I'm back from a maker of clamping gear for car body shops, who sells through dealers to line builders. He wants a pneumatic gripper whose two arms swing in opposite directions and clamp a sheet-metal part between the plant's own contour blocks. He expects to sell 500 a year. It is a premium product: buyers pay for a grip that never drops a panel.

**Work**
- 550 N at each block at 6 bar, with the block's middle 89 mm ahead of the arm's pivot. Blocks weigh up to 1 kg and are shimmed to the panel.
- One arm may meet the panel first and take its full load alone.
- Both arms open 90 degrees, in about a second each way.
- If the air fails, the part stays held. A fitter must be able to free it by hand.

**Size**
- Closed, without hoses or cable: 370 mm long, 160 mm wide and 65 mm thick at most. Mass up to 4 kg.

**Fits**
- Narrow faces: recess 55 mm wide, four M8 on 32 x 30 mm, two 8 H7 dowel holes between them.
- Broad faces: four M6 on 25 x 35 mm and an 8 mm key. The carrying plate runs straight on to the rear, so nothing behind the arms should stand past this face.
- Arms: block seats 93 mm apart when closed, with 6 H7 holes and clearance holes for M6 in turn at 10 mm pitch.
- Air: G1/4. Electrics: 24 V, four-pin M12, signals and lights for open and closed.

**Surroundings**
- Weld spatter, welding fields and air up to 45 °C. No silicone, because the panels go on to paint.
- Dealers' fitters must be able to change the sensing without opening the drive or the air side.

He has milling, turning, grinding and an assembly bench. Outside firms do castings, forgings, sheet work, extrusions, mouldings, heat treatment, plating and electronics.

**Design reasoning**

**Force is needed only at the end of the swing**

550 N at 89 mm is 49 Nm on each arm. I first try a rack and two pinions. With a 44.5 mm stroke, 90 degrees needs a pinion radius of 28.3 mm. A cylinder that pulls 687 N then gives 687/2 x 28.3 = 9.7 Nm, or 109 N at the block. I would need five times the piston area, and the rack would let go when the air fails.

The blocks are shimmed, so full force matters only as they touch. That suits a toggle. One rod moves a crosshead, and a link on each side pushes on the crank of that arm's shaft. With a 20 mm crank the link carries 49 Nm / 20 mm = 2.45 kN. The links are 24 mm long and stop 2 degrees past dead centre. There the panel's reaction presses the piston harder onto its end stop, by 2 x 2.45 kN x sin 2° = 171 N, so no brake is needed.

A link in compression pushes its crank outward, away from the rod. To swing the arm inward, the crank must therefore point back toward the cylinder. The gripper closes as the rod is drawn in and opens as the crosshead runs into the nose. This costs the rod's area: 687 N to close against 755 N to open.

Bore size decides how much shim error I can forgive. A bore equal to 40 mm round reaches 2.45 kN in the links from 8 degrees before dead centre, without friction. I estimate that greased pins leave 5 degrees, which is 24 x (1 - cos 5°) x 89/20 = 0.4 mm at the block. A 32 mm bore starts at only 4.9 degrees, and friction would eat most of that. I take the 40 mm size.

**One panel edge, one loaded arm**

If only one arm is loaded, its link pushes the crosshead sideways with 2.45 kN. Left to the rod, that force acts about 70 mm ahead of the gland, and a 12 mm rod would see 171 Nm / 170 mm³, about 1,000 MPa. So the crosshead gets two 16 mm rollers on one pin, in line with the link pins. They run in tracks of 450 HB wear plate. Each HK0808 needle bush takes 1.22 kN against its 2.75 kN static rating.

Each arm's shaft carries link force plus block force, 3.0 kN, on two HK2010 needle bushes. The shafts are case-hardened 16MnCr5, turned from 55 mm bar with the crank in one piece, because a keyed-on crank would add play at the short end of a 20 to 89 lever. Their ends are 11 mm squares. Half the torque in each gives 24.5 Nm / (0.208 x 11³), about 90 MPa.

The arms are forks of 42CrMo4, flame-cut from plate and milled. They straddle the nose with 10 mm cheeks, and caps clamp them on the squares. An arm can thus be changed with the housing shut. Bending in the 19 x 15 mm shank is only 550 N x 34.5 mm / 902 mm³ = 21 MPa. The alloy is there for the seats: two M6 at 17 Nm put about 20 kN on each flat, some 200 MPa, more than I would trust to aluminium under a load that reverses.

The links are laser cut from 6 mm plate, cased, and ground in the eyes. Pin pressure is 2.45 kN / (8 x 6) = 51 MPa. The crosshead is milled from heat-treated bar.

**A closed body that stays within its mounting face**

The body with its cylinder and sensing weighs about 1.7 kg, most of it aluminium. Steel would add more than 2 kg and break the mass limit. At 500 a year I mill two shells from 6061 plate. A casting would need tooling and still be machined on almost every face. Two dowels locate the shells, one of them in a slot, so an error in their 141 mm distance can't keep the joint open.

The M8 pattern, with 4.5 mm of metal outside its threads, sets the rear block at 47 mm thick. A round 40 mm tube with a 3.5 mm wall is already 47 mm outside, before caps and tie screws. I use a flat-oval bore, 54 x 26 mm, with caps 36 mm high, which lie 5.5 mm inside each broad mounting face.

The tube is a drawn 6063 extrusion, hard anodised and not bored. The piston therefore has to accept ±0.15 mm on the bore: lip seals take up the variation, and a PTFE band guides it. Caps and piston are milled from flat bar. Four M5 tie screws hold the cylinder together; the locked piston loads each with (687 + 171)/4 = 215 N.

**Ending both strokes**

Closed, two pads on the piston land on the rear cap, metal on metal, so the lock angle doesn't change with pressure. Behind each crank sits a hardened stop. Its back is ground to the gap gauged in its own housing plus 0.04 mm, so a locked arm has no play even when empty.

Opening swings up to 1 kg of block on each arm, so a spear on the piston enters a cushion seal over the last 8 mm. The piston then lands on two polyurethane rings. The arms have a relief step that clears the mounting block by 1 mm at 90 degrees.

**Sensing that slides out**

Two inductive switches, immune to weld fields, sit on a moulded rail in a slot of the housing, and a steel flag on the crosshead passes 0.9 mm from them. Their leads run along the rail to a small board with three lights and the M12 plug. One M4 screw holds the whole cartridge. Its two PBT mouldings need moulds that weigh heavily on 500 a year, but they give a sealed block with the plug potted in. No hose or cable runs through the linkage.

**Building it**

Bushes, dowels and track plates go into the shells first. The linkage is joined on the bench and laid in the lower shell, the stops are gauged and ground, and the shells close on grease. Front cap, piston, tube and rear cap follow along the rod. The arms go on with the gripper open, where a key reaches all the cap screws. The cartridge comes last. Grease and lead sealant are silicone-free.

**Against the brief**

- 550 N per block: to be tested, because it rests on my friction estimate and comes only over the last 0.4 mm or so. Halfway through the swing there is only about 79 N before friction, so a badly shimmed block loses grip. How far arms and links give under load, and so how finely to shim, has to be worked out.
- Full load on one arm: met, 2.2 times within the roller bushes' static rating.
- 90 degrees: met on the squeezed rings, where 0.2 mm turns the arms by only 0.2/20 rad = 0.6°.
- One second each way: to be tested. Closing needs 45 mm/s; the cushion slows the end of opening to about 10 mm/s.
- Held without air: not shown yet. The 2 degree lock is only 0.84 mm of stroke, against which the tolerances from the shafts to the rear cap must be added up, and the shims must let the links pass dead centre. Freed by hand: to be tested, with a hammer and a drift through the rear plug's hole; with 3 degrees for friction it takes 2 x 2.45 kN x sin 5° = 427 N.
- Length 332 mm and thickness 55 mm: met. Width 140 mm over the M12 dust cap: met.
- Mass: met, at 3.5 kg.
- Mounting, block, air and plug interfaces: met, with M8 on 32 x 30 mm, M6 on 25 x 35 mm, seats 93 mm apart, G1/4 and M12. Signals and lights: drawn, but the closed signal is unproved.
- Nothing past the broad face: met. A sensor block as wide as the housing would leave no margin, and an 18.5 mm rim on the M12 dust cap would stand 0.75 mm out. So the block is 46.2 mm wide and lies 0.4 mm inside, and the cap's rim is 18.5 - 2 x (0.75 + 0.5) = 16 mm, which lies 0.5 mm inside.
- Spatter, 45 °C and weld fields: to be tested. The housing breathes through its seam.
- No silicone: met in seals, greases and lead sealant; the makers of threadlocker, thread sealant and switches must still confirm theirs.
- Sensor change: missed, because the slot stands open to the linkage meanwhile; a bracket on the cartridge's own narrow face must also come off first, and the buyer has yet to be asked whether brackets can keep to the opposite face. A thin plastic pocket must stay behind and shut off the linkage, in a roomier slot, because the switch screws' heads now clear its wall by only 0.2 mm; whether the pocket also fits the 0.9 mm gap under the flag has to be worked out.
- Cost: not costed. The tube needs only about 40 m of extrusion a year, a small run for its own die.

One trade-off and one hazard remain. Shells are matched pairs and stops are ground to them, so neither is a shelf spare. Dead centre comes 0.84 mm of stroke before the piston reaches its stop. An overloaded toggle stalls just short of dead centre, where a switch that trips early would report a panel as held that drops if the air fails, so the closed switch trips halfway between dead centre and the stop, with 0.42 mm to each. Play at its screw and the cartridge's can take (3.2 - 3)/2 + (4.5 - 4)/2 = 0.35 mm of that, so the switch must be located more closely before its scatter is tested.

The model that follows doesn't have the pocket and its roomier slot yet. Next:

1. Add up the lock's tolerances, locate the closed switch and prove its signal on a loaded gripper; release waits for this.
2. Draw the linkage's partition and try a cartridge change; release waits for this too.

design.py (build123d, millimetres) builds the pieces and their assembly, and ends with product, the parts list, where each made piece names the folder of its shop programs. Its other words: bodies: what moves as one, the first standing still; joins: how the copies of a body hold; joints: a tree, each at 0 in the pose drawn; flexible: thin and springy; stops: copies that meet at the end of a range; loops: pins that close a linkage; cables: drawn only; order: each copy with the way it comes from, and how far; show: about six seconds of the product at work; stands: false if it is held, hung or bolted down; mounted: what a wall, door or bench holds; in_place: wound, tied or threaded where it sits; yearly: how many are made in a year; spec: the ratings, loads, sizes and flows of such a product; drives: what moves each axis; tools: tool points with their payload; tolerances: datums, sizes and fits that matter, by piece. Part 1 of 2:

FILE: design.py
"""Pneumatic double-arm toggle clamp, 40 mm flat-oval cylinder, drawn closed."""
from math import asin, atan2, cos, degrees, hypot, pi, radians, sin, sqrt, tan

from build123d import *

# x runs along the rod from the two shafts toward the cylinder; heights count from the shells' parting plane.

PITCH = {3: 0.5, 4: 0.7, 5: 0.8, 6: 1.0, 8: 1.25}  # ISO metric coarse
CLEARANCE = {3: 3.4, 4: 4.5, 5: 5.5, 6: 6.6}
SOCKET_HEAD = {3: (5.5, 2.5), 4: (7, 3), 5: (8.5, 4), 6: (10, 5)}  # ISO 4762: head diameter, key
WASHER = {3: (3.2, 7, 0.5), 4: (4.3, 9, 0.8), 5: (5.3, 9, 0.6)}  # bore, outside, thickness: ISO 7089, and a ribbed safety washer M5
BUTTON_HEAD = (5.7, 1.65, 2)  # ISO 7380 M3: diameter, height, key
LEAD_IN, SEAM_EDGE = 0.5, 0.3
SPIGOT_EDGE = GLAND_EDGE = EYE_EDGE = 0.3
SEAL_LEAD_ANGLE = 30  # of the lead-ins that a seal passes
PIN_PRESS, BUSH_PRESS, DAMPER_PRESS = 0.02, 0.03, 0.4  # what the seats of pressed parts are under size

# Toggle: the cranks point at the cylinder, so drawing the rod in closes the arms
SHAFT_Y = 36.5
OPENING = 90
CRANK = 20
LINK = 24
OVER_CENTRE = 2  # degrees that the links stand past dead centre when the piston lies on the rear cap
PIN_Y = SHAFT_Y - LINK * cos(radians(OVER_CENTRE))
CLOSED_X = CRANK + LINK * sin(radians(OVER_CENTRE))
OPEN_X = CRANK * cos(radians(OPENING)) - sqrt(LINK**2 - (SHAFT_Y - CRANK * sin(radians(OPENING)) - PIN_Y) ** 2)
STROKE = CLOSED_X - OPEN_X
PIN_D, PIN_LENGTH, PIN_LEAD = 8, 12, 1.2
EYE_R, LINK_EYE_R, LINK_WAIST, LINK_NECK_R, LINK_THICK, LINK_BORE = 7, 6.5, 7, 6, 6, 8.03
FORK_SLOT = LINK_THICK + 0.4  # the links keep the thickness of their rolled plate, which may be 0.3 over

# Crank shaft
SQUARE, SQUARE_CORNERS, SHAFT_HALF, CENTRE_HOLE = 11, 15, 27, 2.5
JOURNAL_D, JOURNAL_END, JOURNAL_EDGE, SQUARE_ROOT_R = 19.99, 17, 0.3, 0.5  # h6 in HK2010 needle bushes; the squares' root radii end short of the V seats
HUB_R, CRANK_HALF, CRANK_ROOT_R, CRANK_SLOT_X = 14, 6, 3.5, 11
SHAFT_BUSH = (20, 26, 10, 2, 26)  # HK2010: bore, outside, width, needle, needles

# Housing: a matched pair of shells. Its room holds only grease, and breathes through the seam as the rod moves.
# The far face and the underside repeat the mounts of the near face and the top
NOSE_X, BLOCK_X, HOUSING_END = -37, 27, 97
HALF_WIDTH, NOSE_HALF, BLOCK_HALF = 58.5, 17, 23.5
NOSE_CUT, NOSE_R = 31, 15
RECESS_X, RECESS_WIDTH, RECESS_Y = 65.5, 55, 53
MOUNT_PITCH_X, MOUNT_Z, MOUNT_M, MOUNT_DOWEL, MOUNT_DEPTH = 32, 15, 8, 8, 11  # front and rear mount: 4 x M8, 2 x 8 H7
KEYWAY_X, KEYWAY_WIDTH, KEYWAY_DEPTH = 63, 8, 3
SIDE_PITCH_X, SIDE_Y, SIDE_M = 25, 17.5, 6  # side mount: 4 x M6
SIDE_HOLES = [(KEYWAY_X + i * SIDE_PITCH_X / 2, j * SIDE_Y) for i in (-1, 1) for j in (-1, 1)]
BLOCK_SCREWS = [(85.5, j * SIDE_Y) for j in (-1, 1)]
NOSE_SCREWS = [(-18.5, j * 37) for j in (-1, 1)]  # under the arms' cheeks
# places, thread, length, height of the head's seat, counterbore
SHELL_SCREWS = [(BLOCK_SCREWS, 6, 30, 17, 11), (NOSE_SCREWS, 4, 20, 12.5, 8)]
BLOCK_DOWEL = (91.5, -47.5)
NOSE_DOWEL = (-27, 29)
DOWEL_D, DOWEL_LENGTH, DOWEL_HOLE_DEPTH = 6, 16, 10
DOWEL_SLOT_WIDTH, DOWEL_FLOAT = DOWEL_D + 0.02, 0.5  # the upper shell's slot for the nose dowel, gauged to +0.02/0, and its room each way along it
HUB_FLOOR, HUB_PLAY, ROOM_DEPTH, ROOM_R = 6.1, 0.5, 9, 3.5
ROOM_FRONT, ROOM_REAR, CRANK_ROOM_END, CRANK_ROOM_Y, FLAG_ROOM_Y = -34.5, 92.5, 29, 45, 41
BUSH_BOSS_R, SCREW_BOSS_R, ROD_OPENING = 16, 6.5, 14
BUSH_SUNK, LIP_BORE = 0.1, 20.2  # the hub runs clear of the cup; grease shuts the gap in the lip, under the arm's cheek
REAR_WALL_X = BLOCK_SCREWS[0][0] - SCREW_BOSS_R
SLOT_X, SLOT_Y, SLOT_HALF = 32, 34.5, 6.5  # the cartridge's slot

# Crank stops. Each is ground to the gap gauged in its own housing at dead centre, plus 0.04: the locked link presses the crank on it, without play
STOP_SCREW_Z, STOP_M, STOP_SCREW_LENGTH, STOP_HEAD, STOP_SINK = 4, 4, 10, 7.9, 8.3
STOP_WIDTH, STOP_THICK, STOP_HEIGHT, STOP_CHAMFER, STOP_THREAD = 10, 10, 17.8, 1.5, 6.3
STOP_PLAY, STOP_POCKET_R, STOP_SEAT = 0.05, 2.2, 8
STOP_Y = SHAFT_Y + EYE_R
STOP_BACK = STOP_Y + STOP_THICK

# Crosshead, rollers and their tracks; the roller pin stands in line between the link pins, so a load on one arm doesn't bend the rod
CROSSHEAD_HALF, CROSSHEAD_LENGTH, STEM_WIDTH, CROSSHEAD_SLOT_X = 6.2, 55, 12, 7.5
ROLLER_D, ROLLER_Z, ROLLER_PIN_LENGTH = 16, 6.4, 30
ROLLER_BUSH = (8, 12, 8, 1.5, 15)  # HK0808, 2.75 kN static each
PLATE_TO, PLATE_WIDTH, PLATE_Z, PLATE_THICK, PLATE_R, PLATE_PLAY = 45, 26, 7.2, 6, 5, 0.05
PLATE_FROM, PLATE_FLOOR = ROOM_FRONT + PLATE_PLAY, PLATE_Z + PLATE_THICK
TRACK_WIDTH, TRACK_SPARE = ROLLER_D + 0.06, 0.9
# width and floor of the grooves under the track, for the roller and for its pin
GROOVES = [(ROLLER_D + 0.6, ROLLER_Z + ROLLER_BUSH[2] + 0.2), (ROLLER_BUSH[0] + 1, ROLLER_PIN_LENGTH / 2 + 0.3)]
PLATE_SCREWS, PLATE_SCREW_LENGTH, PLATE_THREAD = [(38, j * 6) for j in (-1, 1)], 10, 5
PLATE_SINK = 2.24 * 3  # ISO 10642 M3

# Switch flag: its foot lies in a groove across the crosshead's stem, and two countersunk screws centre it there
FLAG_Z, FLAG_THICK, FLAG_PLAY, FLAG_FROM, FLAG_KNEE, FLAG_HEEL = 3.9, 2.5, 0.1, 12, 29, 38
FLAG_SCREWS, FLAG_SCREW_LENGTH, FLAG_THREAD = (17.5, 32.5), 8, 6.5
PADDLE_FRONT, PADDLE_LENGTH, PADDLE_FROM, PADDLE_TO = 59.5, 8, 27, 39
PADDLE_REAR = PADDLE_FRONT + PADDLE_LENGTH

# Fork arm, from its shaft, and its caps
ARM_HALF, CHEEK = 27.5, 10
ARM_REACH, ARM_OUTER, ARM_INNER, SEAT_Y, SHANK_THICK = 109, 29, 9, 10, 15
BRIDGE_X, BRIDGE_THICK, BRIDGE_CHAMFER, SHANK_R, FORK_R = -54.5, 10, 5, 8, 3.5
RELIEF_X, RELIEF_DEPTH, ELBOW_R = -25, 3, 10
SPLIT_ANGLE, SPLIT_WIDTH, SPLIT_GAP = 45, 34, 0.6
ARM_HOLE_X, ARM_HOLE_PITCH = -104, 10
ARM_HOLES = [(ARM_HOLE_X + i * ARM_HOLE_PITCH, d) for i, d in enumerate((6, 7, 6, 7))]  # 6 H7 dowels and M6 screws, shim pitch 20
CAP_DEPTH, CAP_EAR, CAP_BACK, CAP_SCREW_Y, CAP_M, CAP_SCREW_LENGTH = 15, 10, 13, 12, 6, 20
CAP_THREAD_DEPTH, CAP_ROOT_R = 12, 0.5

# Cylinder
FRONT_CAP, TUBE_LENGTH, REAR_CAP, END_WIDTH, END_HEIGHT, END_CHAMFER = 24, 80, 22, 69, 36, 1
TUBE_X = HOUSING_END + FRONT_CAP
REAR_X = TUBE_X + TUBE_LENGTH
BORE_WIDTH, BORE_HEIGHT, TUBE_WALL, TUBE_LEAD = 54, 26, 3.5, 1  # equal to a 40 mm round bore
BORE_TOLERANCE = 0.15  # each way on width and height: the bore is drawn, and not machined
TIE_Y, TIE_Z, TIE_M, TIE_LENGTH, NOTCH_DEPTH, NOTCH_R = 30, 13, 5, 130, 7.5, 5.3
TIE_SEAT = REAR_X + REAR_CAP - NOTCH_DEPTH + WASHER[TIE_M][2]
TIE_THREAD_DEPTH = HOUSING_END - (TIE_SEAT - TIE_LENGTH) + 1.5
PORT_D, PORT_PITCH, PORT_CORE, PORT_THREAD, PORT_DEPTH = 13.16, 1.337, 11.8, 11, 18  # G1/4, ISO 228
PORT_FROM_TUBE = 11.5
PASSAGE_D, PASSAGE_FROM_TUBE, PASSAGE_END = 4.5, 8.1, 3.5  # from the port's floor into the cap's centre
SPIGOT, SPIGOT_PLAY, RING_CORD, RING_GROOVE, RING_SQUEEZED, RING_AT = 5, 0.15, 2, 2.7, 1.6, 2.5

# Piston: a guide band between two lip seals. Its two pads lie on the rear cap as the closed stop
PISTON_THICK, PISTON_PLAY, PAD_D, PAD_HEIGHT = 24, 0.4, 15, 1
PISTON_X = REAR_X - SPIGOT - PAD_HEIGHT - PISTON_THICK
SEAL_WIDTH, SEAL_HEIGHT, SEAL_LIP, SEAL_GROOVE, SEAL_LAND = 3.2, 3.8, 0.3, 4.15, 2.5
BAND_THICK, BAND_WIDTH, BAND_GROOVE, BAND_PLAY, BAND_GAP = 1.5, 5.6, 5.7, 0.12, 1.5  # the band runs free in the smallest bore, anodised
# middle, width and depth under the cylinder's bore
PISTON_GROOVES = [(SEAL_LAND + SEAL_GROOVE / 2, SEAL_GROOVE, SEAL_WIDTH), (PISTON_THICK / 2, BAND_GROOVE, BAND_THICK + BAND_PLAY),
                  (PISTON_THICK - SEAL_LAND - SEAL_GROOVE / 2, SEAL_GROOVE, SEAL_WIDTH)]

# Two dampers in each cap, drawn free; pressed into their seats they rise by about 0.2. The front pair is squeezed by the full push at 90 degrees;
# the rear pair only softens the last of the way to the metal, and bulges into the wide mouths of its seats
DAMPER_OD, DAMPER_ID, DAMPER_THICK, DAMPER_Y = 11, 4, 3, 17.5
OPEN_SQUEEZE, REAR_DAMPER_MOUTH = 0.05, 1.5
OPEN_GAP = PISTON_X - STROKE - TUBE_X - SPIGOT
DAMPER_PROUD = (OPEN_GAP + OPEN_SQUEEZE, 0)
DAMPERS = [(i * DAMPER_Y, 0) for i in (-1, 1)]

SPEAR_D, SPEAR_LENGTH, SPEAR_LEAD = 16, 15, 1.5
BLEED_END, BLEED_CLEAR, BLEED_SLOPE = 2.5, 0.05, 0.085
CUSHION_SEAL_D, CUSHION_SEAL_H, CUSHION_SEAL_AT = 22, 5.2, 4.5
CUSHION_MOUTH, CUSHION_BORE, CUSHION_DEPTH = 20, 17, 15.5

# Rod, and its gland, which lies loose between housing and front cap and comes out for a new seal
ROD_D, ROD_M, ROD_THREAD, ROD_RELIEF_D, ROD_RELIEF, ROD_SEAT = 12, 8, 11, 6.2, 2.5, 6
ROD_FLATS, ROD_FLATS_AT, ROD_FLATS_LENGTH, ROD_LEAD, ROD_LEAD_ANGLE = 10, 5, 6, 2, 20
ROD_X = CLOSED_X + CROSSHEAD_LENGTH
ROD_LENGTH = PISTON_X + ROD_SEAT - ROD_X
PISTON_M, PISTON_SCREW_LENGTH, PISTON_COUNTERBORE, PISTON_HEAD_DEPTH, ROD_TAP_DEPTH = 5, 20, 9.5, 5.5, 10
ROD_SEAT_D, ROD_RING_BORE, ROD_RING_CORD, ROD_RING_RECESS, ROD_RING_SQUEEZED = 12.03, 5.5, 1, 7.8, 0.75
GLAND_D, GLAND_LENGTH, GLAND_SPIGOT, GLAND_BORE, GLAND_PLAY = 24, 10, 6, 12.1, 0.04
REGISTER_DEPTH = GLAND_LENGTH + 0.1
SCRAPER_D, SCRAPER_THICK, ROD_SEAL_D, ROD_SEAL_H, ROD_SEAL_GROOVE, ROD_SEAL_LEAD, ROD_PASSAGE = 18, 3.6, 20, 5, 6, 2, 12.5
PLUG_D, PLUG_PITCH, PLUG_LENGTH, PLUG_THREAD = 10, 1, 8, 10  # DIN 906 M10x1; with it taken out, a drift on the piston unlocks the toggle
DUST_FLANGE, DUST_LENGTH, DUST_WALL = 18.5, 8, 1

# Sensor cartridge, from the middle of its block on the front cap's side: z points outward, y down
BLOCK_AT = TUBE_X - PORT_FROM_TUBE
FLANGE_X = HOUSING_END - BLOCK_AT
BASE_END, BASE_HALF, BASE_THICK, FLANGE_THICK, FLANGE_TOP = 11.5, 23.1, 3, 3, 23.5  # a little inside the broad faces
COVER_WIDTH, COVER_LENGTH, COVER_HEIGHT = 18, 46, 18
WALL, DRAFT, MOULD_PLAY, MOULD_R = 2, 0.6, 0.15, 0.5
SHUT_OFF, WIRE_OVER = 3, 1  # the lean of edges along which a mould's halves shut, and how far the leads' way passes a wall at its foot
STRIP_Z, STRIP_THICK, RAIL_Y, RAIL_THICK, RAIL_Z = 16, 2.4, 2.9, 2.5, 1  # the switches' faces lie 0.9 under the flag and 6 under the shell
WIRE_WAY, WIRE_Y, WIRE_D = 5, -2, 1.6
WIRE_HALF = WIRE_WAY / 2 - BASE_THICK * tan(radians(SHUT_OFF))
SWITCH_SIZE, SWITCH_HOLE, SWITCH_Z, SWITCH_SHIFT, SWITCH_SCREW_HOLE = (8, 16, 4.7), 4, 8.5, (-1, 27), 3.2
LEDGE_Z, LEDGE_HEIGHT = SWITCH_Z + SWITCH_HOLE + 0.05, 1  # keeps the switches from turning
# A switch trips as the paddle's leading edge reaches its middle. Open: the front edge, OPEN_SIGNAL before the end, at 86 degrees.
# Closed: the rear edge, halfway from dead centre to the piston's stop; this switch is fixed. An overloaded toggle stalls just short of dead centre
OPEN_SIGNAL = 1.5
SWITCH_X = [OPEN_X + OPEN_SIGNAL + PADDLE_FRONT - BLOCK_AT, (CRANK + CLOSED_X) / 2 + PADDLE_REAR - BLOCK_AT]
LEADS_Y, LEAD_Z, POTTING_DEPTH, PLUG_TIGHT = (WIRE_Y - 1, WIRE_Y + 1), 5, 3, 0.04
SOCKET_Y, SOCKET_SIZE, PLUG_NOSE, PLUG_GRIP = -11, (8, 4.25, 2.9), (6.8, 3, 2), 2  # JST SH, 6 ways, under the board; y is its mouth
FIX_Y, FIX_M, FIX_LENGTH, FIX_BOSS, FIX_THREAD = 3, 4, 30, 8, 10.5
BOARD_SIZE, BOARD_Z = (13, 41, 1.6), 6.5
LED_Y, LED_PITCH, PIPE_D, PIPE_LENGTH = -18, 4.2, 2.5, 11
M12_Y, M12_TOP, M12_CAP_D, M12_CAP_FLANGE, M12_CAP_LENGTH = 15, 17, 15, 16, 14  # M12 A-coded, IEC 61076-2-101
M12_SHANK, M12_FLATS, M12_PIN_CIRCLE, M12_PIN_HOLE = 10, 9, 5, 1.3

DOWN = (Align.CENTER, Align.CENTER, Align.MAX)
UP = (Align.CENTER, Align.CENTER, Align.MIN)


# ---------------------------------------------------------------- shared features
def bore(d, depth, lead=0.0):
    """A hole down from each current location, with a lead-in."""
    Cylinder(d / 2, depth, align=DOWN, mode=Mode.SUBTRACT)
    if lead:
        Cone(d / 2, d / 2 + lead, lead, align=DOWN, mode=Mode.SUBTRACT)


def seal_lead(d, length):
    """The lead-in of a bore that a seal is pushed into."""
    Cone(d / 2, d / 2 + length * tan(radians(SEAL_LEAD_ANGLE)), length, align=DOWN, mode=Mode.SUBTRACT)


def drill_depth(m, thread):
    return thread + 1.6 * PITCH[m]


def tapped(m, thread, lead=0.0):
    """A blind thread and the core hole under it."""
    bore(m, thread, lead)
    bore(round(m - PITCH[m] + 0.01, 1), drill_depth(m, thread))


def countersunk(d, head, depth):
    bore(d, depth, (head - d) / 2)


def facing(origin, normal):
    """A place on a face, its z pointing out of the metal."""
    return Location(Plane(origin=origin, z_dir=normal))


def rounded(corners):
    """A face through (x, y) or (x, y, radius)."""
    with BuildSketch() as sketch:
        Polygon(*[c[:2] for c in corners], align=None)
        for x, y, r in (c for c in corners if len(c) == 3):
            fillet(sketch.vertices().sort_by_distance((x, y, 0))[0], r)
    return sketch.sketch if sketch.face().normal_at().Z > 0 else Sketch([-sketch.face()])


def both_sides(half):
    """Corners on the -y side, and their mirror images after them."""
    return half + [(x, -y, *r) for x, y, *r in reversed(half)]


def oval(grow=0.0):
    """The cylinder's bore, grown all round."""
    with BuildSketch() as sketch:
        SlotOverall(BORE_WIDTH + 2 * grow, BORE_HEIGHT + 2 * grow)
    return sketch.sketch


# ---------------------------------------------------------------- housing
def housing_outline():
    return rounded(both_sides([(NOSE_X, NOSE_CUT - HALF_WIDTH, NOSE_R), (NOSE_X + NOSE_CUT, -HALF_WIDTH, NOSE_R), (HOUSING_END, -HALF_WIDTH)]))


def linkage_room():
    """Room for crosshead, cranks and flag, between the bosses of the bushes and of the block's screws."""
    channel, boss_y = SHAFT_Y - BUSH_BOSS_R, SIDE_Y + SCREW_BOSS_R
    with BuildSketch() as room:
        add(rounded([
            (ROOM_FRONT, -channel, 8), (0, -channel), (0, -CRANK_ROOM_Y), (CRANK_ROOM_END, -CRANK_ROOM_Y, ROOM_R), (CRANK_ROOM_END, -channel, 5),
            (REAR_WALL_X, -channel, ROOM_R), (REAR_WALL_X, boss_y, 6), (ROOM_REAR, boss_y, ROOM_R), (ROOM_REAR, FLAG_ROOM_Y, ROOM_R),
            (CRANK_ROOM_END, FLAG_ROOM_Y), (CRANK_ROOM_END, CRANK_ROOM_Y, ROOM_R), (0, CRANK_ROOM_Y), (0, channel), (ROOM_FRONT, channel, 8)]))
        with Locations((0, SHAFT_Y), (0, -SHAFT_Y)):
            Circle(BUSH_BOSS_R, mode=Mode.SUBTRACT)
        fillet([v for v in room.vertices() if abs(v.Y) > CRANK_ROOM_Y - 0.1 and v.X < BUSH_BOSS_R], ROOM_R)
    return room.sketch


def hub_room(side):
    r, end = HUB_R + HUB_PLAY, CRANK + ROOM_R
    with BuildSketch() as room:
        add(rounded([(-r, side * EYE_R, ROOM_R), (end, side * EYE_R, ROOM_R), (end, side * CRANK_ROOM_Y, ROOM_R), (0, side * CRANK_ROOM_Y), (-r, side * SHAFT_Y)]))
        with Locations((0, side * SHAFT_Y)):
            Circle(r)
    return room.sketch


def stop_pocket(side):
    """It opens toward the crank. Its rear corners are relieved, so the stop lies on its whole ground back."""
    length = STOP_THICK + 2 * STOP_POCKET_R
    with BuildSketch() as pocket:
        with Locations((CRANK, side * (STOP_BACK - length / 2))):
            RectangleRounded(STOP_WIDTH + 2 * STOP_PLAY, length, STOP_POCKET_R)
        with Locations((CRANK, side * (STOP_BACK - STOP_POCKET_R))):
            SlotCenterToCenter(STOP_SEAT, 2 * STOP_POCKET_R)
    return pocket.sketch


def track_outline(width):
    """The rollers' way, a little longer than the stroke."""
    with BuildSketch() as sketch:
        with Locations(((OPEN_X + CLOSED_X) / 2, 0)):
            SlotCenterToCenter(STROKE + 2 * TRACK_SPARE, width)
    return sketch.sketch


def cartridge_slot():
    far = HALF_WIDTH + 10
    return rounded([(SLOT_X, SLOT_Y - 5, ROOM_R), (ROOM_REAR - 5, SLOT_Y - 5, ROOM_R), (ROOM_REAR - 5, SLOT_Y), (HOUSING_END + 10, SLOT_Y), (HOUSING_END + 10, far), (SLOT_X, far)])


def plate_outline(grow=0.0):
    with BuildSketch() as sketch:
        with Locations(((PLATE_FROM + PLATE_TO) / 2, 0)):
            RectangleRounded(PLATE_TO - PLATE_FROM + 2 * grow, PLATE_WIDTH + 2 * grow, PLATE_R + grow)
    return sketch.sketch


def dowel_slot(grow=0.0):
    """It points at the block's dowel: the shells close however the dowels' distance strays, and can't turn on each other."""
    heading = degrees(atan2(BLOCK_DOWEL[1] - NOSE_DOWEL[1], BLOCK_DOWEL[0] - NOSE_DOWEL[0]))
    with BuildSketch() as slot:
        with Locations(NOSE_DOWEL):
            SlotCenterToCenter(2 * DOWEL_FLOAT, DOWEL_SLOT_WIDTH + 2 * grow, rotation=heading)
    return slot.sketch


def shell_body(dowels, dowel_hole):
    """What both shells have in common, standing on the parting face."""
    with BuildPart() as shell:
        extrude(housing_outline(), BLOCK_HALF)
        chamfer(shell.edges().group_by(Axis.Z)[0], SEAM_EDGE)
        with Locations(*[(RECESS_X, j * HALF_WIDTH) for j in (-1, 1)]):
            Box(RECESS_WIDTH, 2 * (HALF_WIDTH - RECESS_Y), BLOCK_HALF, align=UP, mode=Mode.SUBTRACT)
        with Locations((BLOCK_X, 0, NOSE_HALF)):
            Box(BLOCK_X - NOSE_X, 2 * HALF_WIDTH, BLOCK_HALF, align=(Align.MAX, Align.CENTER, Align.MIN), mode=Mode.SUBTRACT)
        with Locations((KEYWAY_X, 0, BLOCK_HALF)):
            Box(KEYWAY_WIDTH, 2 * HALF_WIDTH, KEYWAY_DEPTH, align=DOWN, mode=Mode.SUBTRACT)
        extrude(linkage_room(), ROOM_DEPTH, mode=Mode.SUBTRACT)
        for side in (-1, 1):
            extrude(hub_room(side), HUB_FLOOR, mode=Mode.SUBTRACT)
            extrude(stop_pocket(side), ROOM_DEPTH, mode=Mode.SUBTRACT)
        extrude(cartridge_slot(), SLOT_HALF, mode=Mode.SUBTRACT)
        extrude(plate_outline(PLATE_PLAY), PLATE_FLOOR, mode=Mode.SUBTRACT)
        for width, floor in GROOVES:
            extrude(track_outline(width), floor, mode=Mode.SUBTRACT)
        with Locations(*[facing((0, y, HUB_FLOOR), (0, 0, -1)) for y in (-SHAFT_Y, SHAFT_Y)]):
            bore(SHAFT_BUSH[1] - BUSH_PRESS, BUSH_SUNK + SHAFT_BUSH[2], EYE_EDGE)
            bore(LIP_BORE, NOSE_HALF)
        with Locations(*[facing((x, y, PLATE_FLOOR), (0, 0, -1)) for x, y in PLATE_SCREWS]):
            tapped(3, PLATE_THREAD)
        with Locations(*[(x, y, BLOCK_HALF) for x, y in SIDE_HOLES]):
            tapped(SIDE_M, MOUNT_DEPTH, SEAM_EDGE)
        for side in (-1, 1):
            out = (0, side, 0)
            with Locations(*[facing((RECESS_X + i * MOUNT_PITCH_X / 2, side * RECESS_Y, MOUNT_Z), out) for i in (-1, 1)]):
                tapped(MOUNT_M, MOUNT_DEPTH, LEAD_IN)
            with Locations(facing((RECESS_X, side * RECESS_Y, MOUNT_Z), out)):
                bore(MOUNT_DOWEL, MOUNT_DEPTH, LEAD_IN)
            with Locations(facing((CRANK, side * HALF_WIDTH, STOP_SCREW_Z), out)):
                countersunk(CLEARANCE[STOP_M], STOP_SINK, HALF_WIDTH - STOP_BACK + 1)
            with Locations(facing((HOUSING_END, side * TIE_Y, TIE_Z), (1, 0, 0))):
                tapped(TIE_M, TIE_THREAD_DEPTH)
        with Locations(facing((HOUSING_END, 0, 0), (1, 0, 0))):
            bore(GLAND_D, REGISTER_DEPTH, LEAD_IN)
            bore(ROD_OPENING, HOUSING_END - REAR_WALL_X + 1)
        with Locations(*[facing((x, y, 0), (0, 0, -1)) for x, y in dowels]):
            bore(dowel_hole, DOWEL_HOLE_DEPTH, LEAD_IN)
    return shell.part


def make_upper_shell():
    with BuildPart() as shell:
        add(shell_body([BLOCK_DOWEL], DOWEL_D))
        extrude(dowel_slot(), DOWEL_HOLE_DEPTH, mode=Mode.SUBTRACT)
        extrude(dowel_slot(LEAD_IN), LEAD_IN, taper=45, mode=Mode.SUBTRACT)
        for places, m, _, seat, counterbore in SHELL_SCREWS:
            with Locations(*[(x, y, BLOCK_HALF) for x, y in places]):
                bore(CLEARANCE[m], BLOCK_HALF)
                bore(counterbore, BLOCK_HALF - seat)
        with Locations((*BLOCK_DOWEL, BLOCK_HALF)):
            bore(DOWEL_D, BLOCK_HALF)
    return shell.part


def shell_thread(m, length, seat):
    return length - seat + 1.5 * PITCH[m]


def make_lower_shell():
    with BuildPart() as shell:
        add(shell_body([NOSE_DOWEL, BLOCK_DOWEL], DOWEL_D - PIN_PRESS))
        mirror(about=Plane.XY, mode=Mode.REPLACE)
        for places, m, length, seat, _ in SHELL_SCREWS:
            with Locations(*places):
                tapped(m, shell_thread(m, length, seat))
    return shell.part


def make_support_plate():
    with BuildPart() as plate:
        extrude(plate_outline(), -PLATE_THICK)
        chamfer(plate.edges().group_by(Axis.Z)[0], LEAD_IN)
        extrude(track_outline(TRACK_WIDTH), -PLATE_THICK, mode=Mode.SUBTRACT)
        chamfer(plate.faces().sort_by(Axis.Z)[-1].inner_wires()[0].edges(), LEAD_IN)
        with Locations(*PLATE_SCREWS):
            countersunk(CLEARANCE[3], PLATE_SINK, PLATE_THICK)
    return plate.part


def stop_outline():
    """Its round corners lead it into the pockets of both shells."""
    with BuildSketch() as sketch:
        RectangleRounded(STOP_HEIGHT, STOP_WIDTH, 1)
    return sketch.sketch


def make_crank_stop():
    """Its back lies at z = 0; the threads are blind, so the crank meets a whole, hard face."""
    with BuildPart() as stop:
        Box(STOP_HEIGHT, STOP_WIDTH, STOP_THICK, align=DOWN)
        chamfer(stop.edges().group_by(Axis.Z)[-1], STOP_CHAMFER)
        with BuildSketch():
            Rectangle(STOP_HEIGHT, STOP_WIDTH)
            add(stop_outline(), mode=Mode.SUBTRACT)
        extrude(amount=-STOP_THICK, mode=Mode.SUBTRACT)
        with GridLocations(2 * STOP_SCREW_Z, 0, 2, 1):
            tapped(STOP_M, STOP_THREAD)
    return stop.part


# ---------------------------------------------------------------- toggle
def crank_outline():
    with BuildSketch() as sketch:
        Circle(HUB_R)
        with Locations((CRANK / 2, 0)):
            SlotCenterToCenter(CRANK, 2 * EYE_R)
        fillet([v for v in sketch.vertices() if abs(hypot(v.X, v.Y) - HUB_R) < 0.01 and v.X > 0], CRANK_ROOT_R)
    return sketch.sketch


def make_crank_shaft():
    with BuildPart() as shaft:
        Cylinder(JOURNAL_D / 2, 2 * JOURNAL_END)
        chamfer(shaft.edges().filter_by(GeomType.CIRCLE), JOURNAL_EDGE)
        extrude(crank_outline(), CRANK_HALF, both=True)
        with BuildSketch():
            Rectangle(SQUARE, SQUARE)
            Circle(SQUARE_CORNERS / 2, mode=Mode.INTERSECT)
        extrude(amount=SHAFT_HALF, both=True)
        roots = [e for e in shaft.edges() if abs(abs(e.center().Z) - JOURNAL_END) < 0.01 and hypot(e.center().X, e.center().Y) < SQUARE_CORNERS / 2 + 0.01]
        fillet(roots, SQUARE_ROOT_R)
        with Locations((CRANK_SLOT_X, 0)):
            Box(CRANK, 2 * HUB_R, FORK_SLOT, align=(Align.MIN, Align.CENTER, Align.CENTER), mode=Mode.SUBTRACT)
        with Locations((CRANK, 0, CRANK_HALF)):
            bore(PIN_D - PIN_PRESS, 2 * CRANK_HALF, EYE_EDGE)
        with Locations(*[facing((0, 0, end * SHAFT_HALF), (0, 0, end)) for end in (-1, 1)]):
            Cone(0, CENTRE_HOLE / 2, CENTRE_HOLE / 2 / tan(radians(30)), align=DOWN, mode=Mode.SUBTRACT)
    return shaft.part


def link_outline():
    with BuildSketch() as sketch:
        with Locations((0, 0), (LINK, 0)):
            Circle(LINK_EYE_R)
        with Locations((LINK / 2, 0)):
            Rectangle(LINK, LINK_WAIST)
        fillet([v for v in sketch.vertices() if abs(abs(v.Y) - LINK_WAIST / 2) < 0.01], LINK_NECK_R)
    return sketch.sketch


def make_link():
    with BuildPart() as link:
        extrude(link_outline(), LINK_THICK / 2, both=True)
        with Locations((0, 0, LINK_THICK / 2), (LINK, 0, LINK_THICK / 2)):
            bore(LINK_BORE, LINK_THICK)
        chamfer(link.edges().filter_by(Plane.XY), EYE_EDGE)
    return link.part


def crosshead_outline():
    end = PIN_Y + EYE_R
    return rounded(both_sides([(-EYE_R, -end, 6.5), (EYE_R, -end, 6.5), (EYE_R, -STEM_WIDTH / 2, 3), (CROSSHEAD_LENGTH, -STEM_WIDTH / 2)]))


def make_crosshead():
    with BuildPart() as crosshead:
        extrude(crosshead_outline(), CROSSHEAD_HALF, both=True)
        with Locations((CROSSHEAD_SLOT_X, 0)):
            Box(3 * EYE_R, 2 * SHAFT_Y, FORK_SLOT, align=(Align.MAX, Align.CENTER, Align.CENTER), mode=Mode.SUBTRACT)
        with Locations((0, 0, CROSSHEAD_HALF)), GridLocations(0, PIN_Y, 1, 3):
            bore(PIN_D - PIN_PRESS, 2 * CROSSHEAD_HALF, EYE_EDGE)
        with Locations(((FLAG_FROM + FLAG_HEEL) / 2, 0, FLAG_Z)):
            Box(FLAG_HEEL - FLAG_FROM + 2 * FLAG_PLAY, 2 * STEM_WIDTH, FLAG_THICK, align=UP, mode=Mode.SUBTRACT)
        with Locations(*[(x, 0, FLAG_Z) for x in FLAG_SCREWS]):
            tapped(3, FLAG_THREAD)
        with Locations(facing((CROSSHEAD_LENGTH, 0, 0), (1, 0, 0))):
            tapped(ROD_M, ROD_THREAD + 2)
    return crosshead.part


def make_guide_roller():
    with BuildPart() as roller:
        Cylinder(ROLLER_D / 2, ROLLER_BUSH[2], align=UP)
        chamfer(roller.edges().filter_by(GeomType.CIRCLE), LEAD_IN)
        with Locations((0, 0, ROLLER_BUSH[2])):
            bore(ROLLER_BUSH[1] - PIN_PRESS, ROLLER_BUSH[2], EYE_EDGE)
    return roller.part


def flag_outline():
    """A foot on the stem, and an arm that slants out past the rear wall to the paddle."""
    half = STEM_WIDTH / 2
    return rounded([
        (FLAG_FROM, -half, 1), (FLAG_HEEL, -half, 1), (FLAG_HEEL, half + 1, 1), (PADDLE_FRONT + 3, PADDLE_FROM, 2), (PADDLE_REAR, PADDLE_FROM, 1),
        (PADDLE_REAR, PADDLE_TO, 1), (PADDLE_FRONT, PADDLE_TO, 1), (PADDLE_FRONT, PADDLE_TO - PADDLE_LENGTH, 2), (FLAG_KNEE, half, 3), (FLAG_FROM, half, 1)])


def make_switch_flag():
    with BuildPart() as flag:
        extrude(flag_outline(), FLAG_THICK)
        with Locations(*[(x, 0, FLAG_THICK) for x in FLAG_SCREWS]):
            countersunk(CLEARANCE[3], PLATE_SINK, FLAG_THICK)
    return flag.part


# ---------------------------------------------------------------- arms
def on_split(across, along):
    """A point given across the caps' joint and along it."""
    a = radians(SPLIT_ANGLE)
    return across * cos(a) + along * sin(a), along * cos(a) - across * sin(a)


def arm_plan():
    diagonal, relief, seat_end = SPLIT_WIDTH / 2 / sin(radians(SPLIT_ANGLE)), ARM_OUTER - RELIEF_DEPTH, BRIDGE_X - SHANK_R
    with BuildSketch() as sketch:
        add(rounded([
            (-ARM_REACH, SEAT_Y), (seat_end, SEAT_Y), (seat_end, ARM_INNER), (-diagonal - ARM_INNER, ARM_INNER, ELBOW_R),
            on_split(-SPLIT_GAP / 2, -SPLIT_WIDTH / 2), on_split(-SPLIT_GAP / 2, SPLIT_WIDTH / 2), (diagonal - relief, relief),
            (RELIEF_X + RELIEF_DEPTH, relief), (RELIEF_X + RELIEF_DEPTH, ARM_OUTER), (-ARM_REACH, ARM_OUTER)]))
        with Locations((RELIEF_X + RELIEF_DEPTH, ARM_OUTER)):
            Circle(RELIEF_DEPTH, mode=Mode.SUBTRACT)  # clears the mounting block when open
        Rectangle(SQUARE, SQUARE, mode=Mode.SUBTRACT)
    return sketch.sketch


def fork_outline():
    end, inside = SPLIT_WIDTH / 2 - 4, ARM_HALF - CHEEK
    return rounded(both_sides([
        (-ARM_REACH, -SHANK_THICK / 2), (BRIDGE_X, -SHANK_THICK / 2, SHANK_R), (BRIDGE_X, BRIDGE_CHAMFER - ARM_HALF),
        (BRIDGE_X + BRIDGE_CHAMFER, -ARM_HALF), (end, -ARM_HALF), (end, -inside), (BRIDGE_X + BRIDGE_THICK, -inside, FORK_R)]))


def make_fork_arm():
    with BuildPart() as arm:
        extrude(arm_plan(), ARM_HALF, both=True)
        extrude(Plane.XZ * fork_outline(), 2 * ARM_OUTER, both=True, mode=Mode.INTERSECT)
        for x, d in ARM_HOLES:
            with Locations(facing((x, ARM_OUTER, 0), (0, 1, 0))):
                bore(d, ARM_OUTER)
        with Locations(*[facing((*on_split(-SPLIT_GAP / 2, i * CAP_SCREW_Y), j * (ARM_HALF - CHEEK / 2)), (*on_split(1, 0), 0)) for i in (-1, 1) for j in (-1, 1)]):
            tapped(CAP_M, CAP_THREAD_DEPTH)
    return arm.part


def make_arm_cap():
    """The shaft's axis is y; the screws come down along z."""
    with BuildPart() as cap:
        with BuildSketch(Plane.XZ) as side:
            with Locations((0, SPLIT_GAP / 2)):
                Rectangle(SPLIT_WIDTH, CAP_EAR - SPLIT_GAP / 2, align=(Align.CENTER, Align.MIN))
                Rectangle(CAP_BACK, CAP_DEPTH - SPLIT_GAP / 2, align=(Align.CENTER, Align.MIN))
            fillet([v for v in side.vertices() if abs(v.Y - CAP_EAR) < 0.01 and abs(v.X) < CAP_SCREW_Y], CAP_ROOT_R)
            Rectangle(SQUARE, SQUARE, rotation=45, mode=Mode.SUBTRACT)
        extrude(amount=CHEEK / 2, both=True)
        with Locations((-CAP_SCREW_Y, 0, CAP_EAR), (CAP_SCREW_Y, 0, CAP_EAR)):
            bore(CLEARANCE[CAP_M], CAP_EAR)
    return cap.part


# ---------------------------------------------------------------- cylinder: z along the rod, x across the broad face
TIE_HOLES = [(i * TIE_Y, j * TIE_Z) for i in (-1, 1) for j in (-1, 1)]


def oval_groove(z, width, depth):
    """Round a spigot or the piston; depth counts from the cylinder's bore."""
    with BuildSketch(Plane.XY.offset(z)) as ring:
        add(oval(1))
        add(oval(-depth), mode=Mode.SUBTRACT)
    extrude(ring.sketch, width / 2, both=True, mode=Mode.SUBTRACT)


def end_cap(thick, port_side, damper_proud, damper_mouth=SPIGOT_EDGE):
    """A cap under z = 0 with its spigot above, the dampers' seats, the port and its passage."""
    with BuildPart() as cap:
        extrude(oval(-SPIGOT_PLAY), SPIGOT)
        chamfer(cap.edges().group_by(Axis.Z)[-1], SPIGOT_EDGE)
        oval_groove(RING_AT, RING_GROOVE, RING_SQUEEZED)
        Box(END_WIDTH, END_HEIGHT, thick, align=DOWN)
        with Locations(*TIE_HOLES):
            bore(CLEARANCE[TIE_M], thick)
        with Locations(*[(x, y, SPIGOT) for x, y in DAMPERS]):
            bore(DAMPER_OD - DAMPER_PRESS, DAMPER_THICK - damper_proud, damper_mouth)
        with Locations(facing((port_side * END_WIDTH / 2, 0, -PORT_FROM_TUBE), (port_side, 0, 0))):
            bore(PORT_D, PORT_THREAD)
            bore(PORT_CORE, PORT_DEPTH)
        with Locations(facing((port_side * END_WIDTH / 2, 0, -PASSAGE_FROM_TUBE), (port_side, 0, 0))):
            bore(PASSAGE_D, END_WIDTH / 2 - PASSAGE_END)
    return cap.part


def make_front_cap():
    with BuildPart() as cap:
        add(end_cap(FRONT_CAP, -1, DAMPER_PROUD[0]))
        with Locations((0, 0, SPIGOT)):
            bore(CUSHION_MOUTH, CUSHION_SEAL_AT, LEAD_IN)
            bore(CUSHION_BORE, CUSHION_DEPTH)
        with Locations((0, 0, SPIGOT - CUSHION_SEAL_AT)):
            bore(CUSHION_SEAL_D, CUSHION_SEAL_H)
        with Locations(facing((0, 0, -FRONT_CAP), (0, 0, -1))):
            bore(ROD_SEAL_D, GLAND_SPIGOT + ROD_SEAL_GROOVE)
            seal_lead(ROD_SEAL_D, ROD_SEAL_LEAD)
            bore(ROD_PASSAGE, FRONT_CAP + SPIGOT)
        with Locations(facing((END_WIDTH / 2, -FIX_Y, BLOCK_AT - TUBE_X), (1, 0, 0))):
            tapped(FIX_M, FIX_THREAD)
    return cap.part


def notch_outline(x, y):
    """Room for a tie screw's head, open to both sides of the corner."""
    i, j, far = x / TIE_Y, y / TIE_Z, 3 * NOTCH_R
    return rounded([(x - i * NOTCH_R, y - j * NOTCH_R, NOTCH_R), (x + i * far, y - j * NOTCH_R), (x + i * far, y + j * far), (x - i * NOTCH_R, y + j * far)])


def make_rear_cap():
    with BuildPart() as cap:
        add(end_cap(REAR_CAP, 1, DAMPER_PROUD[1], REAR_DAMPER_MOUTH))
        chamfer(cap.edges().group_by(Axis.Z)[0].filter_by(GeomType.LINE), END_CHAMFER)
        for x, y in TIE_HOLES:
            extrude(Plane.XY.offset(-REAR_CAP) * notch_outline(x, y), NOTCH_DEPTH, mode=Mode.SUBTRACT)
        with Locations(facing((0, 0, -REAR_CAP), (0, 0, -1))):
            bore(PLUG_D, PLUG_THREAD)
            bore(PLUG_D - PLUG_PITCH, REAR_CAP + SPIGOT)
    return cap.part


def make_cylinder_tube():
    with BuildPart() as tube:
        extrude(oval(TUBE_WALL), TUBE_LENGTH / 2, both=True)
        extrude(oval(), TUBE_LENGTH / 2, both=True, mode=Mode.SUBTRACT)
        for end in (Plane.XY.offset(-TUBE_LENGTH / 2), Plane.YX.rotated((0, 0, 90)).offset(-TUBE_LENGTH / 2)):
            extrude(end * oval(TUBE_LEAD * tan(radians(SEAL_LEAD_ANGLE))), TUBE_LEAD, taper=SEAL_LEAD_ANGLE, mode=Mode.SUBTRACT)  # lead-in for the seals
    return tube.part


def make_piston():
    """The spear points to -z, the pads to +z."""
    r = SPEAR_D / 2
    with BuildPart() as piston:
        extrude(oval(-PISTON_PLAY), PISTON_THICK)
        chamfer(piston.edges().filter_by(Plane.XY), LEAD_IN)
        for groove in PISTON_GROOVES:
            oval_groove(*groove)
        with Locations(*[(x, y, PISTON_THICK) for x, y in DAMPERS]):
            Cylinder(PAD_D / 2, PAD_HEIGHT, align=UP)
        with BuildSketch(Plane.XZ):
            Polygon((0, 0), (0, -SPEAR_LENGTH), (r - SPEAR_LEAD * tan(radians(SEAL_LEAD_ANGLE)), -SPEAR_LENGTH), (r, SPEAR_LEAD - SPEAR_LENGTH), (r, 0), align=None)
        revolve(axis=Axis.Z)
        with BuildSketch(Plane.XY.offset(-BLEED_END)):
            Polygon((0, r + BLEED_CLEAR), (2, r + BLEED_CLEAR + 2), (-2, r + BLEED_CLEAR + 2), align=None)
        extrude(amount=SPEAR_LENGTH, dir=(0, -BLEED_SLOPE, -1), mode=Mode.SUBTRACT)
        with Locations(facing((0, 0, -SPEAR_LENGTH), (0, 0, -1))):
            bore(ROD_SEAT_D, SPEAR_LENGTH + ROD_SEAT, SPIGOT_EDGE)
            bore(ROD_RING_RECESS, SPEAR_LENGTH + ROD_SEAT + ROD_RING_SQUEEZED)
        with Locations((0, 0, PISTON_THICK)):
            bore(PISTON_COUNTERBORE, PISTON_HEAD_DEPTH)
            bore(CLEARANCE[PISTON_M], PISTON_THICK)
    return piston.part


def make_piston_seal():
    """A U-cup moulded to the oval, its heel at z = 0; as free, its lips stand SEAL_LIP beyond groove and bore."""
    outer, inner, middle, h = BORE_HEIGHT / 2, BORE_HEIGHT / 2 - SEAL_WIDTH, (BORE_HEIGHT - SEAL_WIDTH) / 2, SEAL_HEIGHT
    with BuildPart() as seal:
        with BuildSketch(Plane.YZ):
            Polygon((inner + 0.1, 0), (outer - 0.2, 0), (outer + SEAL_LIP, h), (outer - 0.6, h), (middle + 0.3, h / 2), (middle - 0.3, h / 2),
                    (inner + 0.6, h), (inner - SEAL_LIP, h), align=None)
        sweep(path=oval(-SEAL_WIDTH / 2).wire())
    return seal.part


def make_piston_rod():
    r, thread, relief = ROD_D / 2, ROD_M / 2, ROD_RELIEF_D / 2
    with BuildPart() as rod:
        with BuildSketch(Plane.XZ):
            Polygon((0, -ROD_THREAD), (thread - 1, -ROD_THREAD), (thread, 1 - ROD_THREAD), (thread, -ROD_RELIEF), (relief, -ROD_RELIEF), (relief, 0), (r, 0),
                    (r, ROD_LENGTH - ROD_LEAD), (r - ROD_LEAD * tan(radians(ROD_LEAD_ANGLE)), ROD_LENGTH), (0, ROD_LENGTH), align=None)
        revolve(axis=Axis.Z)
        with Locations(*[(i * (ROD_FLATS / 2 + 1), 0, ROD_FLATS_AT) for i in (-1, 1)]):
            Box(2, ROD_D, ROD_FLATS_LENGTH, mode=Mode.SUBTRACT)
        with Locations((0, 0, ROD_LENGTH)):
            tapped(PISTON_M, ROD_TAP_DEPTH)
    return rod.part


def make_rod_gland():
    """Its body lies in the housing and its spigot in the seal's bore, which centres the cylinder."""
    with BuildPart() as gland:
        Cylinder((ROD_SEAL_D - GLAND_PLAY) / 2, GLAND_SPIGOT, align=UP)
        Cylinder((GLAND_D - GLAND_PLAY) / 2, GLAND_LENGTH, align=DOWN)
        rims = gland.edges().filter_by(GeomType.CIRCLE).sort_by(Axis.Z)
        chamfer([rims[0], rims[-1]], LEAD_IN)
        with Locations(facing((0, 0, -GLAND_LENGTH), (0, 0, -1))):
            bore(SCRAPER_D, SCRAPER_THICK, GLAND_EDGE)
        with Locations((0, 0, GLAND_SPIGOT)):
            bore(GLAND_BORE, GLAND_SPIGOT + GLAND_LENGTH, GLAND_EDGE)
    return gland.part


# ---------------------------------------------------------------- sensor cartridge
def drafted(x0, x1, y0, y1, z, height, mode=Mode.ADD, r=0.0, draft=DRAFT):
    """A block that narrows from its foot at z, up or down."""
    foot = rounded([(x, y, r) if r else (x, y) for x, y in ((x0, y0), (x1, y0), (x1, y1), (x0, y1))])
    extrude(Plane.XY.offset(z) * foot, abs(height), dir=(0, 0, 1 if height > 0 else -1), taper=draft, mode=mode)


def boss(x, y, d, z, height, mode=Mode.ADD):
    """A round that narrows from its foot at z, up or down."""
    with Locations(facing((x, y, z), (0, 0, height))):
        Cone(d / 2, d / 2 - abs(height) * tan(radians(DRAFT)), abs(height), align=UP, mode=mode)


def rail_slots():
    """Through the rail: a slot for the open switch, which shifts where a sleeve on the rod limits the opening, and a hole for the closed one."""
    with BuildSketch(Plane.XZ) as slots:
        with Locations((SWITCH_X[0] + sum(SWITCH_SHIFT) / 2, SWITCH_Z)):
            SlotCenterToCenter(SWITCH_SHIFT[1] - SWITCH_SHIFT[0], SWITCH_SCREW_HOLE)
        with Locations((SWITCH_X[1], SWITCH_Z)):
            Circle(SWITCH_SCREW_HOLE / 2)
    return slots.sketch


def wire_way():
    """The leads' way through the flange."""
    with BuildPart() as way:
        drafted(FLANGE_X - WIRE_OVER, FLANGE_X + FLANGE_THICK + WIRE_OVER, WIRE_Y - WIRE_WAY / 2, WIRE_Y + WIRE_WAY / 2, 0, STRIP_Z, draft=SHUT_OFF)
    return way.part


def wire_notch():
    """The same way, on through the cover's wall."""
    with BuildPart() as notch:
        drafted(-COVER_WIDTH / 2 - WIRE_OVER, WALL + WIRE_OVER - COVER_WIDTH / 2, WIRE_Y - WIRE_HALF, WIRE_Y + WIRE_HALF, 0, STRIP_Z - BASE_THICK, draft=SHUT_OFF)
    return notch.part

def make_cartridge_carrier():
    front, half, lean = SLOT_X + MOULD_PLAY - BLOCK_AT, SLOT_HALF - MOULD_PLAY, tan(radians(DRAFT))
    shoulder, back = RECESS_X + RECESS_WIDTH / 2 + MOULD_PLAY - BLOCK_AT, FLANGE_X + FLANGE_THICK
    with BuildPart() as carrier:
        with BuildSketch(Plane.XZ):  # flange and base
            Polygon((FLANGE_X + STRIP_Z * lean, 0), (BASE_END, 0), (BASE_END, BASE_THICK), (back, BASE_THICK), (back - (FLANGE_TOP - BASE_THICK) * lean, FLANGE_TOP),
                    (FLANGE_X + (FLANGE_TOP - STRIP_Z) * lean, FLANGE_TOP), (FLANGE_X, STRIP_Z), align=None)
        extrude(amount=BASE_HALF, both=True)
        with BuildSketch(Plane.YZ):
            Polygon(*[(i * (BASE_HALF - max(z - BASE_THICK, 0) * lean), z) for i in (1, -1) for z in (0, BASE_THICK, FLANGE_TOP)[::i]], align=None)
        extrude(amount=BLOCK_HALF, both=True, mode=Mode.INTERSECT)
        for side in (-1, 1):  # a fine tapered bevel on each front edge of the flange, along which the parting line climbs
            with BuildSketch(Plane.XY.offset(STRIP_Z)):
                with Locations((FLANGE_X - WALL / 2, side * (BASE_HALF - (STRIP_Z - BASE_THICK) * lean + WALL / 2))):
                    Rectangle(WALL * sqrt(2), WALL * sqrt(2), rotation=45)
            extrude(amount=STRIP_Z + 1, dir=(tan(radians(SHUT_OFF)), side * lean, -1), mode=Mode.SUBTRACT)
        drafted(front, FLANGE_X + 1, -half, half, STRIP_Z, STRIP_THICK)  # closes the slot
        drafted(shoulder, FLANGE_X + 1, -half + 0.1, half - 0.1, STRIP_Z + STRIP_THICK, FLANGE_TOP - STRIP_Z - STRIP_THICK)  # fills the housing's shoulder
        drafted(shoulder + 1.5, FLANGE_X + 0.5, WALL - half, half - WALL, FLANGE_TOP, STRIP_Z + STRIP_THICK - FLANGE_TOP, Mode.SUBTRACT)
        drafted(front, FLANGE_X + 1, RAIL_Y - RAIL_THICK / 2, RAIL_Y + RAIL_THICK / 2, STRIP_Z, RAIL_Z - STRIP_Z)
        drafted(front, FLANGE_X + 1, RAIL_Y - RAIL_THICK / 2 - LEDGE_HEIGHT, RAIL_Y, STRIP_Z, LEDGE_Z - STRIP_Z)
        fillet(carrier.edges().filter_by(Axis.Y).sort_by_distance((back, 0, BASE_THICK))[0], MOULD_R)
        add(wire_way(), mode=Mode.SUBTRACT)
        extrude(rail_slots(), half, both=True, mode=Mode.SUBTRACT)
        boss(0, FIX_Y, FIX_BOSS, BASE_THICK, BOARD_Z - BASE_THICK)
        for end in (-1, 1):  # ribs that centre the cover and carry the board
            y, x = end * (COVER_LENGTH / 2 - WALL - MOULD_PLAY - 0.75), COVER_WIDTH / 2 - WALL - MOULD_PLAY - 0.2
            drafted(-x, x, y - 0.75, y + 0.75, BASE_THICK, BOARD_Z - BASE_THICK)
        boss(0, FIX_Y, CLEARANCE[FIX_M], 0, BOARD_Z, Mode.SUBTRACT)
    return carrier.part


def cover_outside():
    x, y = COVER_WIDTH / 2, COVER_LENGTH / 2
    with BuildPart() as block:
        drafted(-x, x, -y, y, 0, COVER_HEIGHT, r=1.5)
        fillet(block.edges().group_by(Axis.Z)[-1], 0.8)
    return block.part


def plug_shank(grow=0.0):
    """Two flats take the torque of the cable's nut."""
    with BuildSketch() as sketch:
        Circle(M12_SHANK / 2 + grow)
        Rectangle(M12_FLATS + 2 * grow, 2 * M12_SHANK, mode=Mode.INTERSECT)
    return sketch.sketch


def make_cartridge_cover():
    x, y, room, board_top = COVER_WIDTH / 2, COVER_LENGTH / 2, COVER_HEIGHT - WALL, BOARD_Z + BOARD_SIZE[2] - BASE_THICK
    with BuildPart() as cover:
        add(cover_outside())
        drafted(WALL - x, x - WALL, WALL - y, y - WALL, 0, room, Mode.SUBTRACT, r=0.6)
        boss(0, FIX_Y, FIX_BOSS, room, board_top - room)
        fillet(cover.edges().filter_by_position(Axis.Z, room - 0.01, room + 0.01), MOULD_R)
        boss(0, FIX_Y, CLEARANCE[FIX_M] + 0.2, board_top, COVER_HEIGHT - board_top, Mode.SUBTRACT)
        add(wire_notch(), mode=Mode.SUBTRACT)
        extrude(Pos(0, M12_Y, COVER_HEIGHT) * plug_shank(MOULD_PLAY / 2), -WALL, mode=Mode.SUBTRACT)
        with Locations(*[(i * LED_PITCH, LED_Y, COVER_HEIGHT) for i in (-1, 0, 1)]):
            bore(PIPE_D + MOULD_PLAY, WALL)
    return cover.part


def make_sensor_board():
    with BuildPart() as board:
        Box(*BOARD_SIZE, align=UP)
        with Locations((0, FIX_Y, BOARD_SIZE[2])):
            bore(CLEARANCE[FIX_M], BOARD_SIZE[2])
        with Locations((0, M12_Y, BOARD_SIZE[2])), PolarLocations(M12_PIN_CIRCLE / 2, 4, 45):
            bore(M12_PIN_HOLE, BOARD_SIZE[2])
    return board.part


# ---------------------------------------------------------------- bought parts
def socket(key, depth, z=0.0):
    with BuildSketch(Plane.XY.offset(z)) as hexagon:
        RegularPolygon(key / 2, 6, major_radius=False)
    extrude(hexagon.sketch, -depth, mode=Mode.SUBTRACT)


def make_socket_screw(m, length):
    head, key = SOCKET_HEAD[m]
    with BuildPart() as screw:
        Cylinder(head / 2, m, align=UP)
        Cylinder(m / 2, length, align=DOWN)
        rims = screw.edges().filter_by(GeomType.CIRCLE).sort_by(Axis.Z)
        chamfer([rims[0], rims[-1]], m / 10)
        socket(key, 0.55 * m, m)
    return screw.part


def make_countersunk_screw(m, length, head, key):
    with BuildPart() as screw:
        Cylinder(m / 2, length, align=DOWN)
        chamfer(screw.edges().sort_by(Axis.Z)[0], m / 10)
        Cone(m / 2, head / 2, (head - m) / 2, align=DOWN)
        socket(key, 0.4 * m)
    return screw.part


def make_button_screw(m, length):
    head, height, key = BUTTON_HEAD
    with BuildPart() as screw:
        with BuildSketch(Plane.XZ):
            with BuildLine():
                Polyline((0.6 * key, height), (0, height), (0, -length), (0.4 * m, -length), (m / 2, m / 10 - length), (m / 2, 0), (head / 2, 0), (head / 2, 0.25))
                RadiusArc((head / 2, 0.25), (0.6 * key, height), -m)
            make_face()
        revolve(axis=Axis.Z)
        socket(key, 0.35 * m, height)
    return screw.part


def make_washer(m):
    inside, outside, thick = WASHER[m]
    with BuildPart() as washer:
        Cylinder(outside / 2, thick, align=UP)
        Cylinder(inside / 2, thick, align=UP, mode=Mode.SUBTRACT)
    return washer.part


def make_pin(d, length):
    """ISO 8734, standing on its lead."""
    with BuildPart() as pin:
        with Locations((0, 0, PIN_LEAD)):
            Cylinder(d / 2, length - PIN_LEAD, align=UP)
        fillet(pin.edges().sort_by(Axis.Z)[-1], 0.08 * d)
        Cone(d / 2 - PIN_LEAD * tan(radians(15)), d / 2, PIN_LEAD, align=UP)
    return pin.part


def make_bush_cup(inside, outside, width, needle, _):
    wall = (outside - inside) / 2 - needle
    with BuildPart() as cup:
        Cylinder(outside / 2, width)
        fillet(cup.edges().filter_by(GeomType.CIRCLE), 0.8 * wall)  # drawn and rolled over
        Cylinder(outside / 2 - wall, width - 2 * wall, mode=Mode.SUBTRACT)
        Cylinder(inside / 2 + 0.2 * needle, width, mode=Mode.SUBTRACT)  # the lips keep the cage in
    return Pos(0, 0, width / 2) * cup.part


def make_bush_needles(inside, outside, width, needle, count):
    middle, room = (inside + needle) / 2, width - (outside - inside - 2 * needle)
    with BuildPart() as needles:
        Cylinder(middle + 0.25 * needle, room - 0.2)  # the cage
        Cylinder(middle - 0.2 * needle, room, mode=Mode.SUBTRACT)
        with PolarLocations(middle, count):
            Cylinder(needle / 2 - 0.01, room - 0.4 * needle - 0.6)
    return Pos(0, 0, width / 2) * needles.part


def make_oval_ring(cord, squeezed):
    """A round cord lying in an oval groove, pressed equally into groove and bore."""
    with BuildPart() as ring:
        with BuildSketch(Plane.YZ):
            with Locations(((BORE_HEIGHT - squeezed) / 2, 0)):
                Circle(cord / 2)
        sweep(path=oval(-squeezed / 2).wire())
    return ring.part


def make_guide_band():
    """Tape, cut to length and laid round the piston."""
    with BuildPart() as band:
        with BuildSketch():
            add(oval(-BAND_PLAY))
            add(oval(-BAND_PLAY - BAND_THICK), mode=Mode.SUBTRACT)
            Rectangle(BAND_GAP, BORE_HEIGHT, align=(Align.CENTER, Align.MIN), mode=Mode.SUBTRACT)
        extrude(amount=BAND_WIDTH / 2, both=True)
    return band.part


def make_cushion_seal():
    """Its lip grips the spear; air from the port lifts it off its heel and starts the piston on its whole face."""
    r, outside, h = SPEAR_D / 2, CUSHION_SEAL_D / 2, CUSHION_SEAL_H
    with BuildPart() as seal:
        with BuildSketch(Plane.XZ):
            Polygon((r + 0.4, 0), (outside - 0.3, 0), (outside - 0.3, h - 0.3), (outside - 1.2, h - 0.3), (r + 1.4, h / 2), (r + 0.7, h - 0.6), (r - 0.25, h - 0.9), (r + 0.4, h / 3), align=None)
        revolve(axis=Axis.Z)
    return seal.part


def make_rod_ring():
    with BuildPart() as ring:
        Torus((ROD_RING_BORE + ROD_RING_CORD) / 2, ROD_RING_CORD / 2)
    return ring.part


def make_rod_seal():
    """U-cup, its lips toward the piston and drawn a little into rod and seat."""
    r, w, h = ROD_D / 2, (ROD_SEAL_D - ROD_D) / 2, ROD_SEAL_H
    with BuildPart() as seal:
        with BuildSketch(Plane.XZ):
            Polygon(*[(r + a * w, b * h) for a, b in ((0.5, 0.55), (0.3, 1), (0.12, 1), (-0.1, 0.82), (0.05, 0.4), (0.03, 0), (0.97, 0), (0.95, 0.4), (1.1, 0.82), (0.88, 1), (0.7, 1))], align=None)
        revolve(axis=Axis.Z)
    return seal.part


def make_scraper():
    r, outside = ROD_D / 2, SCRAPER_D / 2
    with BuildPart() as scraper:
        with BuildSketch(Plane.XZ):
            Polygon((r - 0.15, 0), (r + 0.6, 0), (r + 1.4, 1.2), (r + 1.8, 0), (outside, 0), (outside, SCRAPER_THICK), (r + 0.6, SCRAPER_THICK), (r + 0.4, 1.4), align=None)
        revolve(axis=Axis.Z)
    return scraper.part


def make_damper():
    with BuildPart() as damper:
        Cylinder(DAMPER_OD / 2, DAMPER_THICK, align=DOWN)
        bore(DAMPER_ID, DAMPER_THICK)
    return damper.part


def make_rear_plug():
    with BuildPart() as plug:
        Cylinder(PLUG_D / 2, PLUG_LENGTH, align=DOWN)
        chamfer(plug.edges().filter_by(GeomType.CIRCLE), 0.4)
        socket(5, 4)
    return plug.part


def make_dust_plug():
    with BuildPart() as plug:
        Cylinder(DUST_FLANGE / 2, DUST_WALL, align=UP)
        Cylinder(PORT_D / 2, DUST_LENGTH, align=DOWN)
        bore(PORT_D - 2 * DUST_WALL, DUST_LENGTH)
    return plug.part


def make_inductive_switch():
    with BuildPart() as switch:
        with Locations((0, SWITCH_HOLE - SWITCH_SIZE[1] / 2)):
            Box(*SWITCH_SIZE, align=UP)
        fillet(switch.edges().filter_by(Axis.Z), 0.8)
        with Locations((0, 0, SWITCH_SIZE[2])):
            bore(3, SWITCH_SIZE[2])
    return switch.part
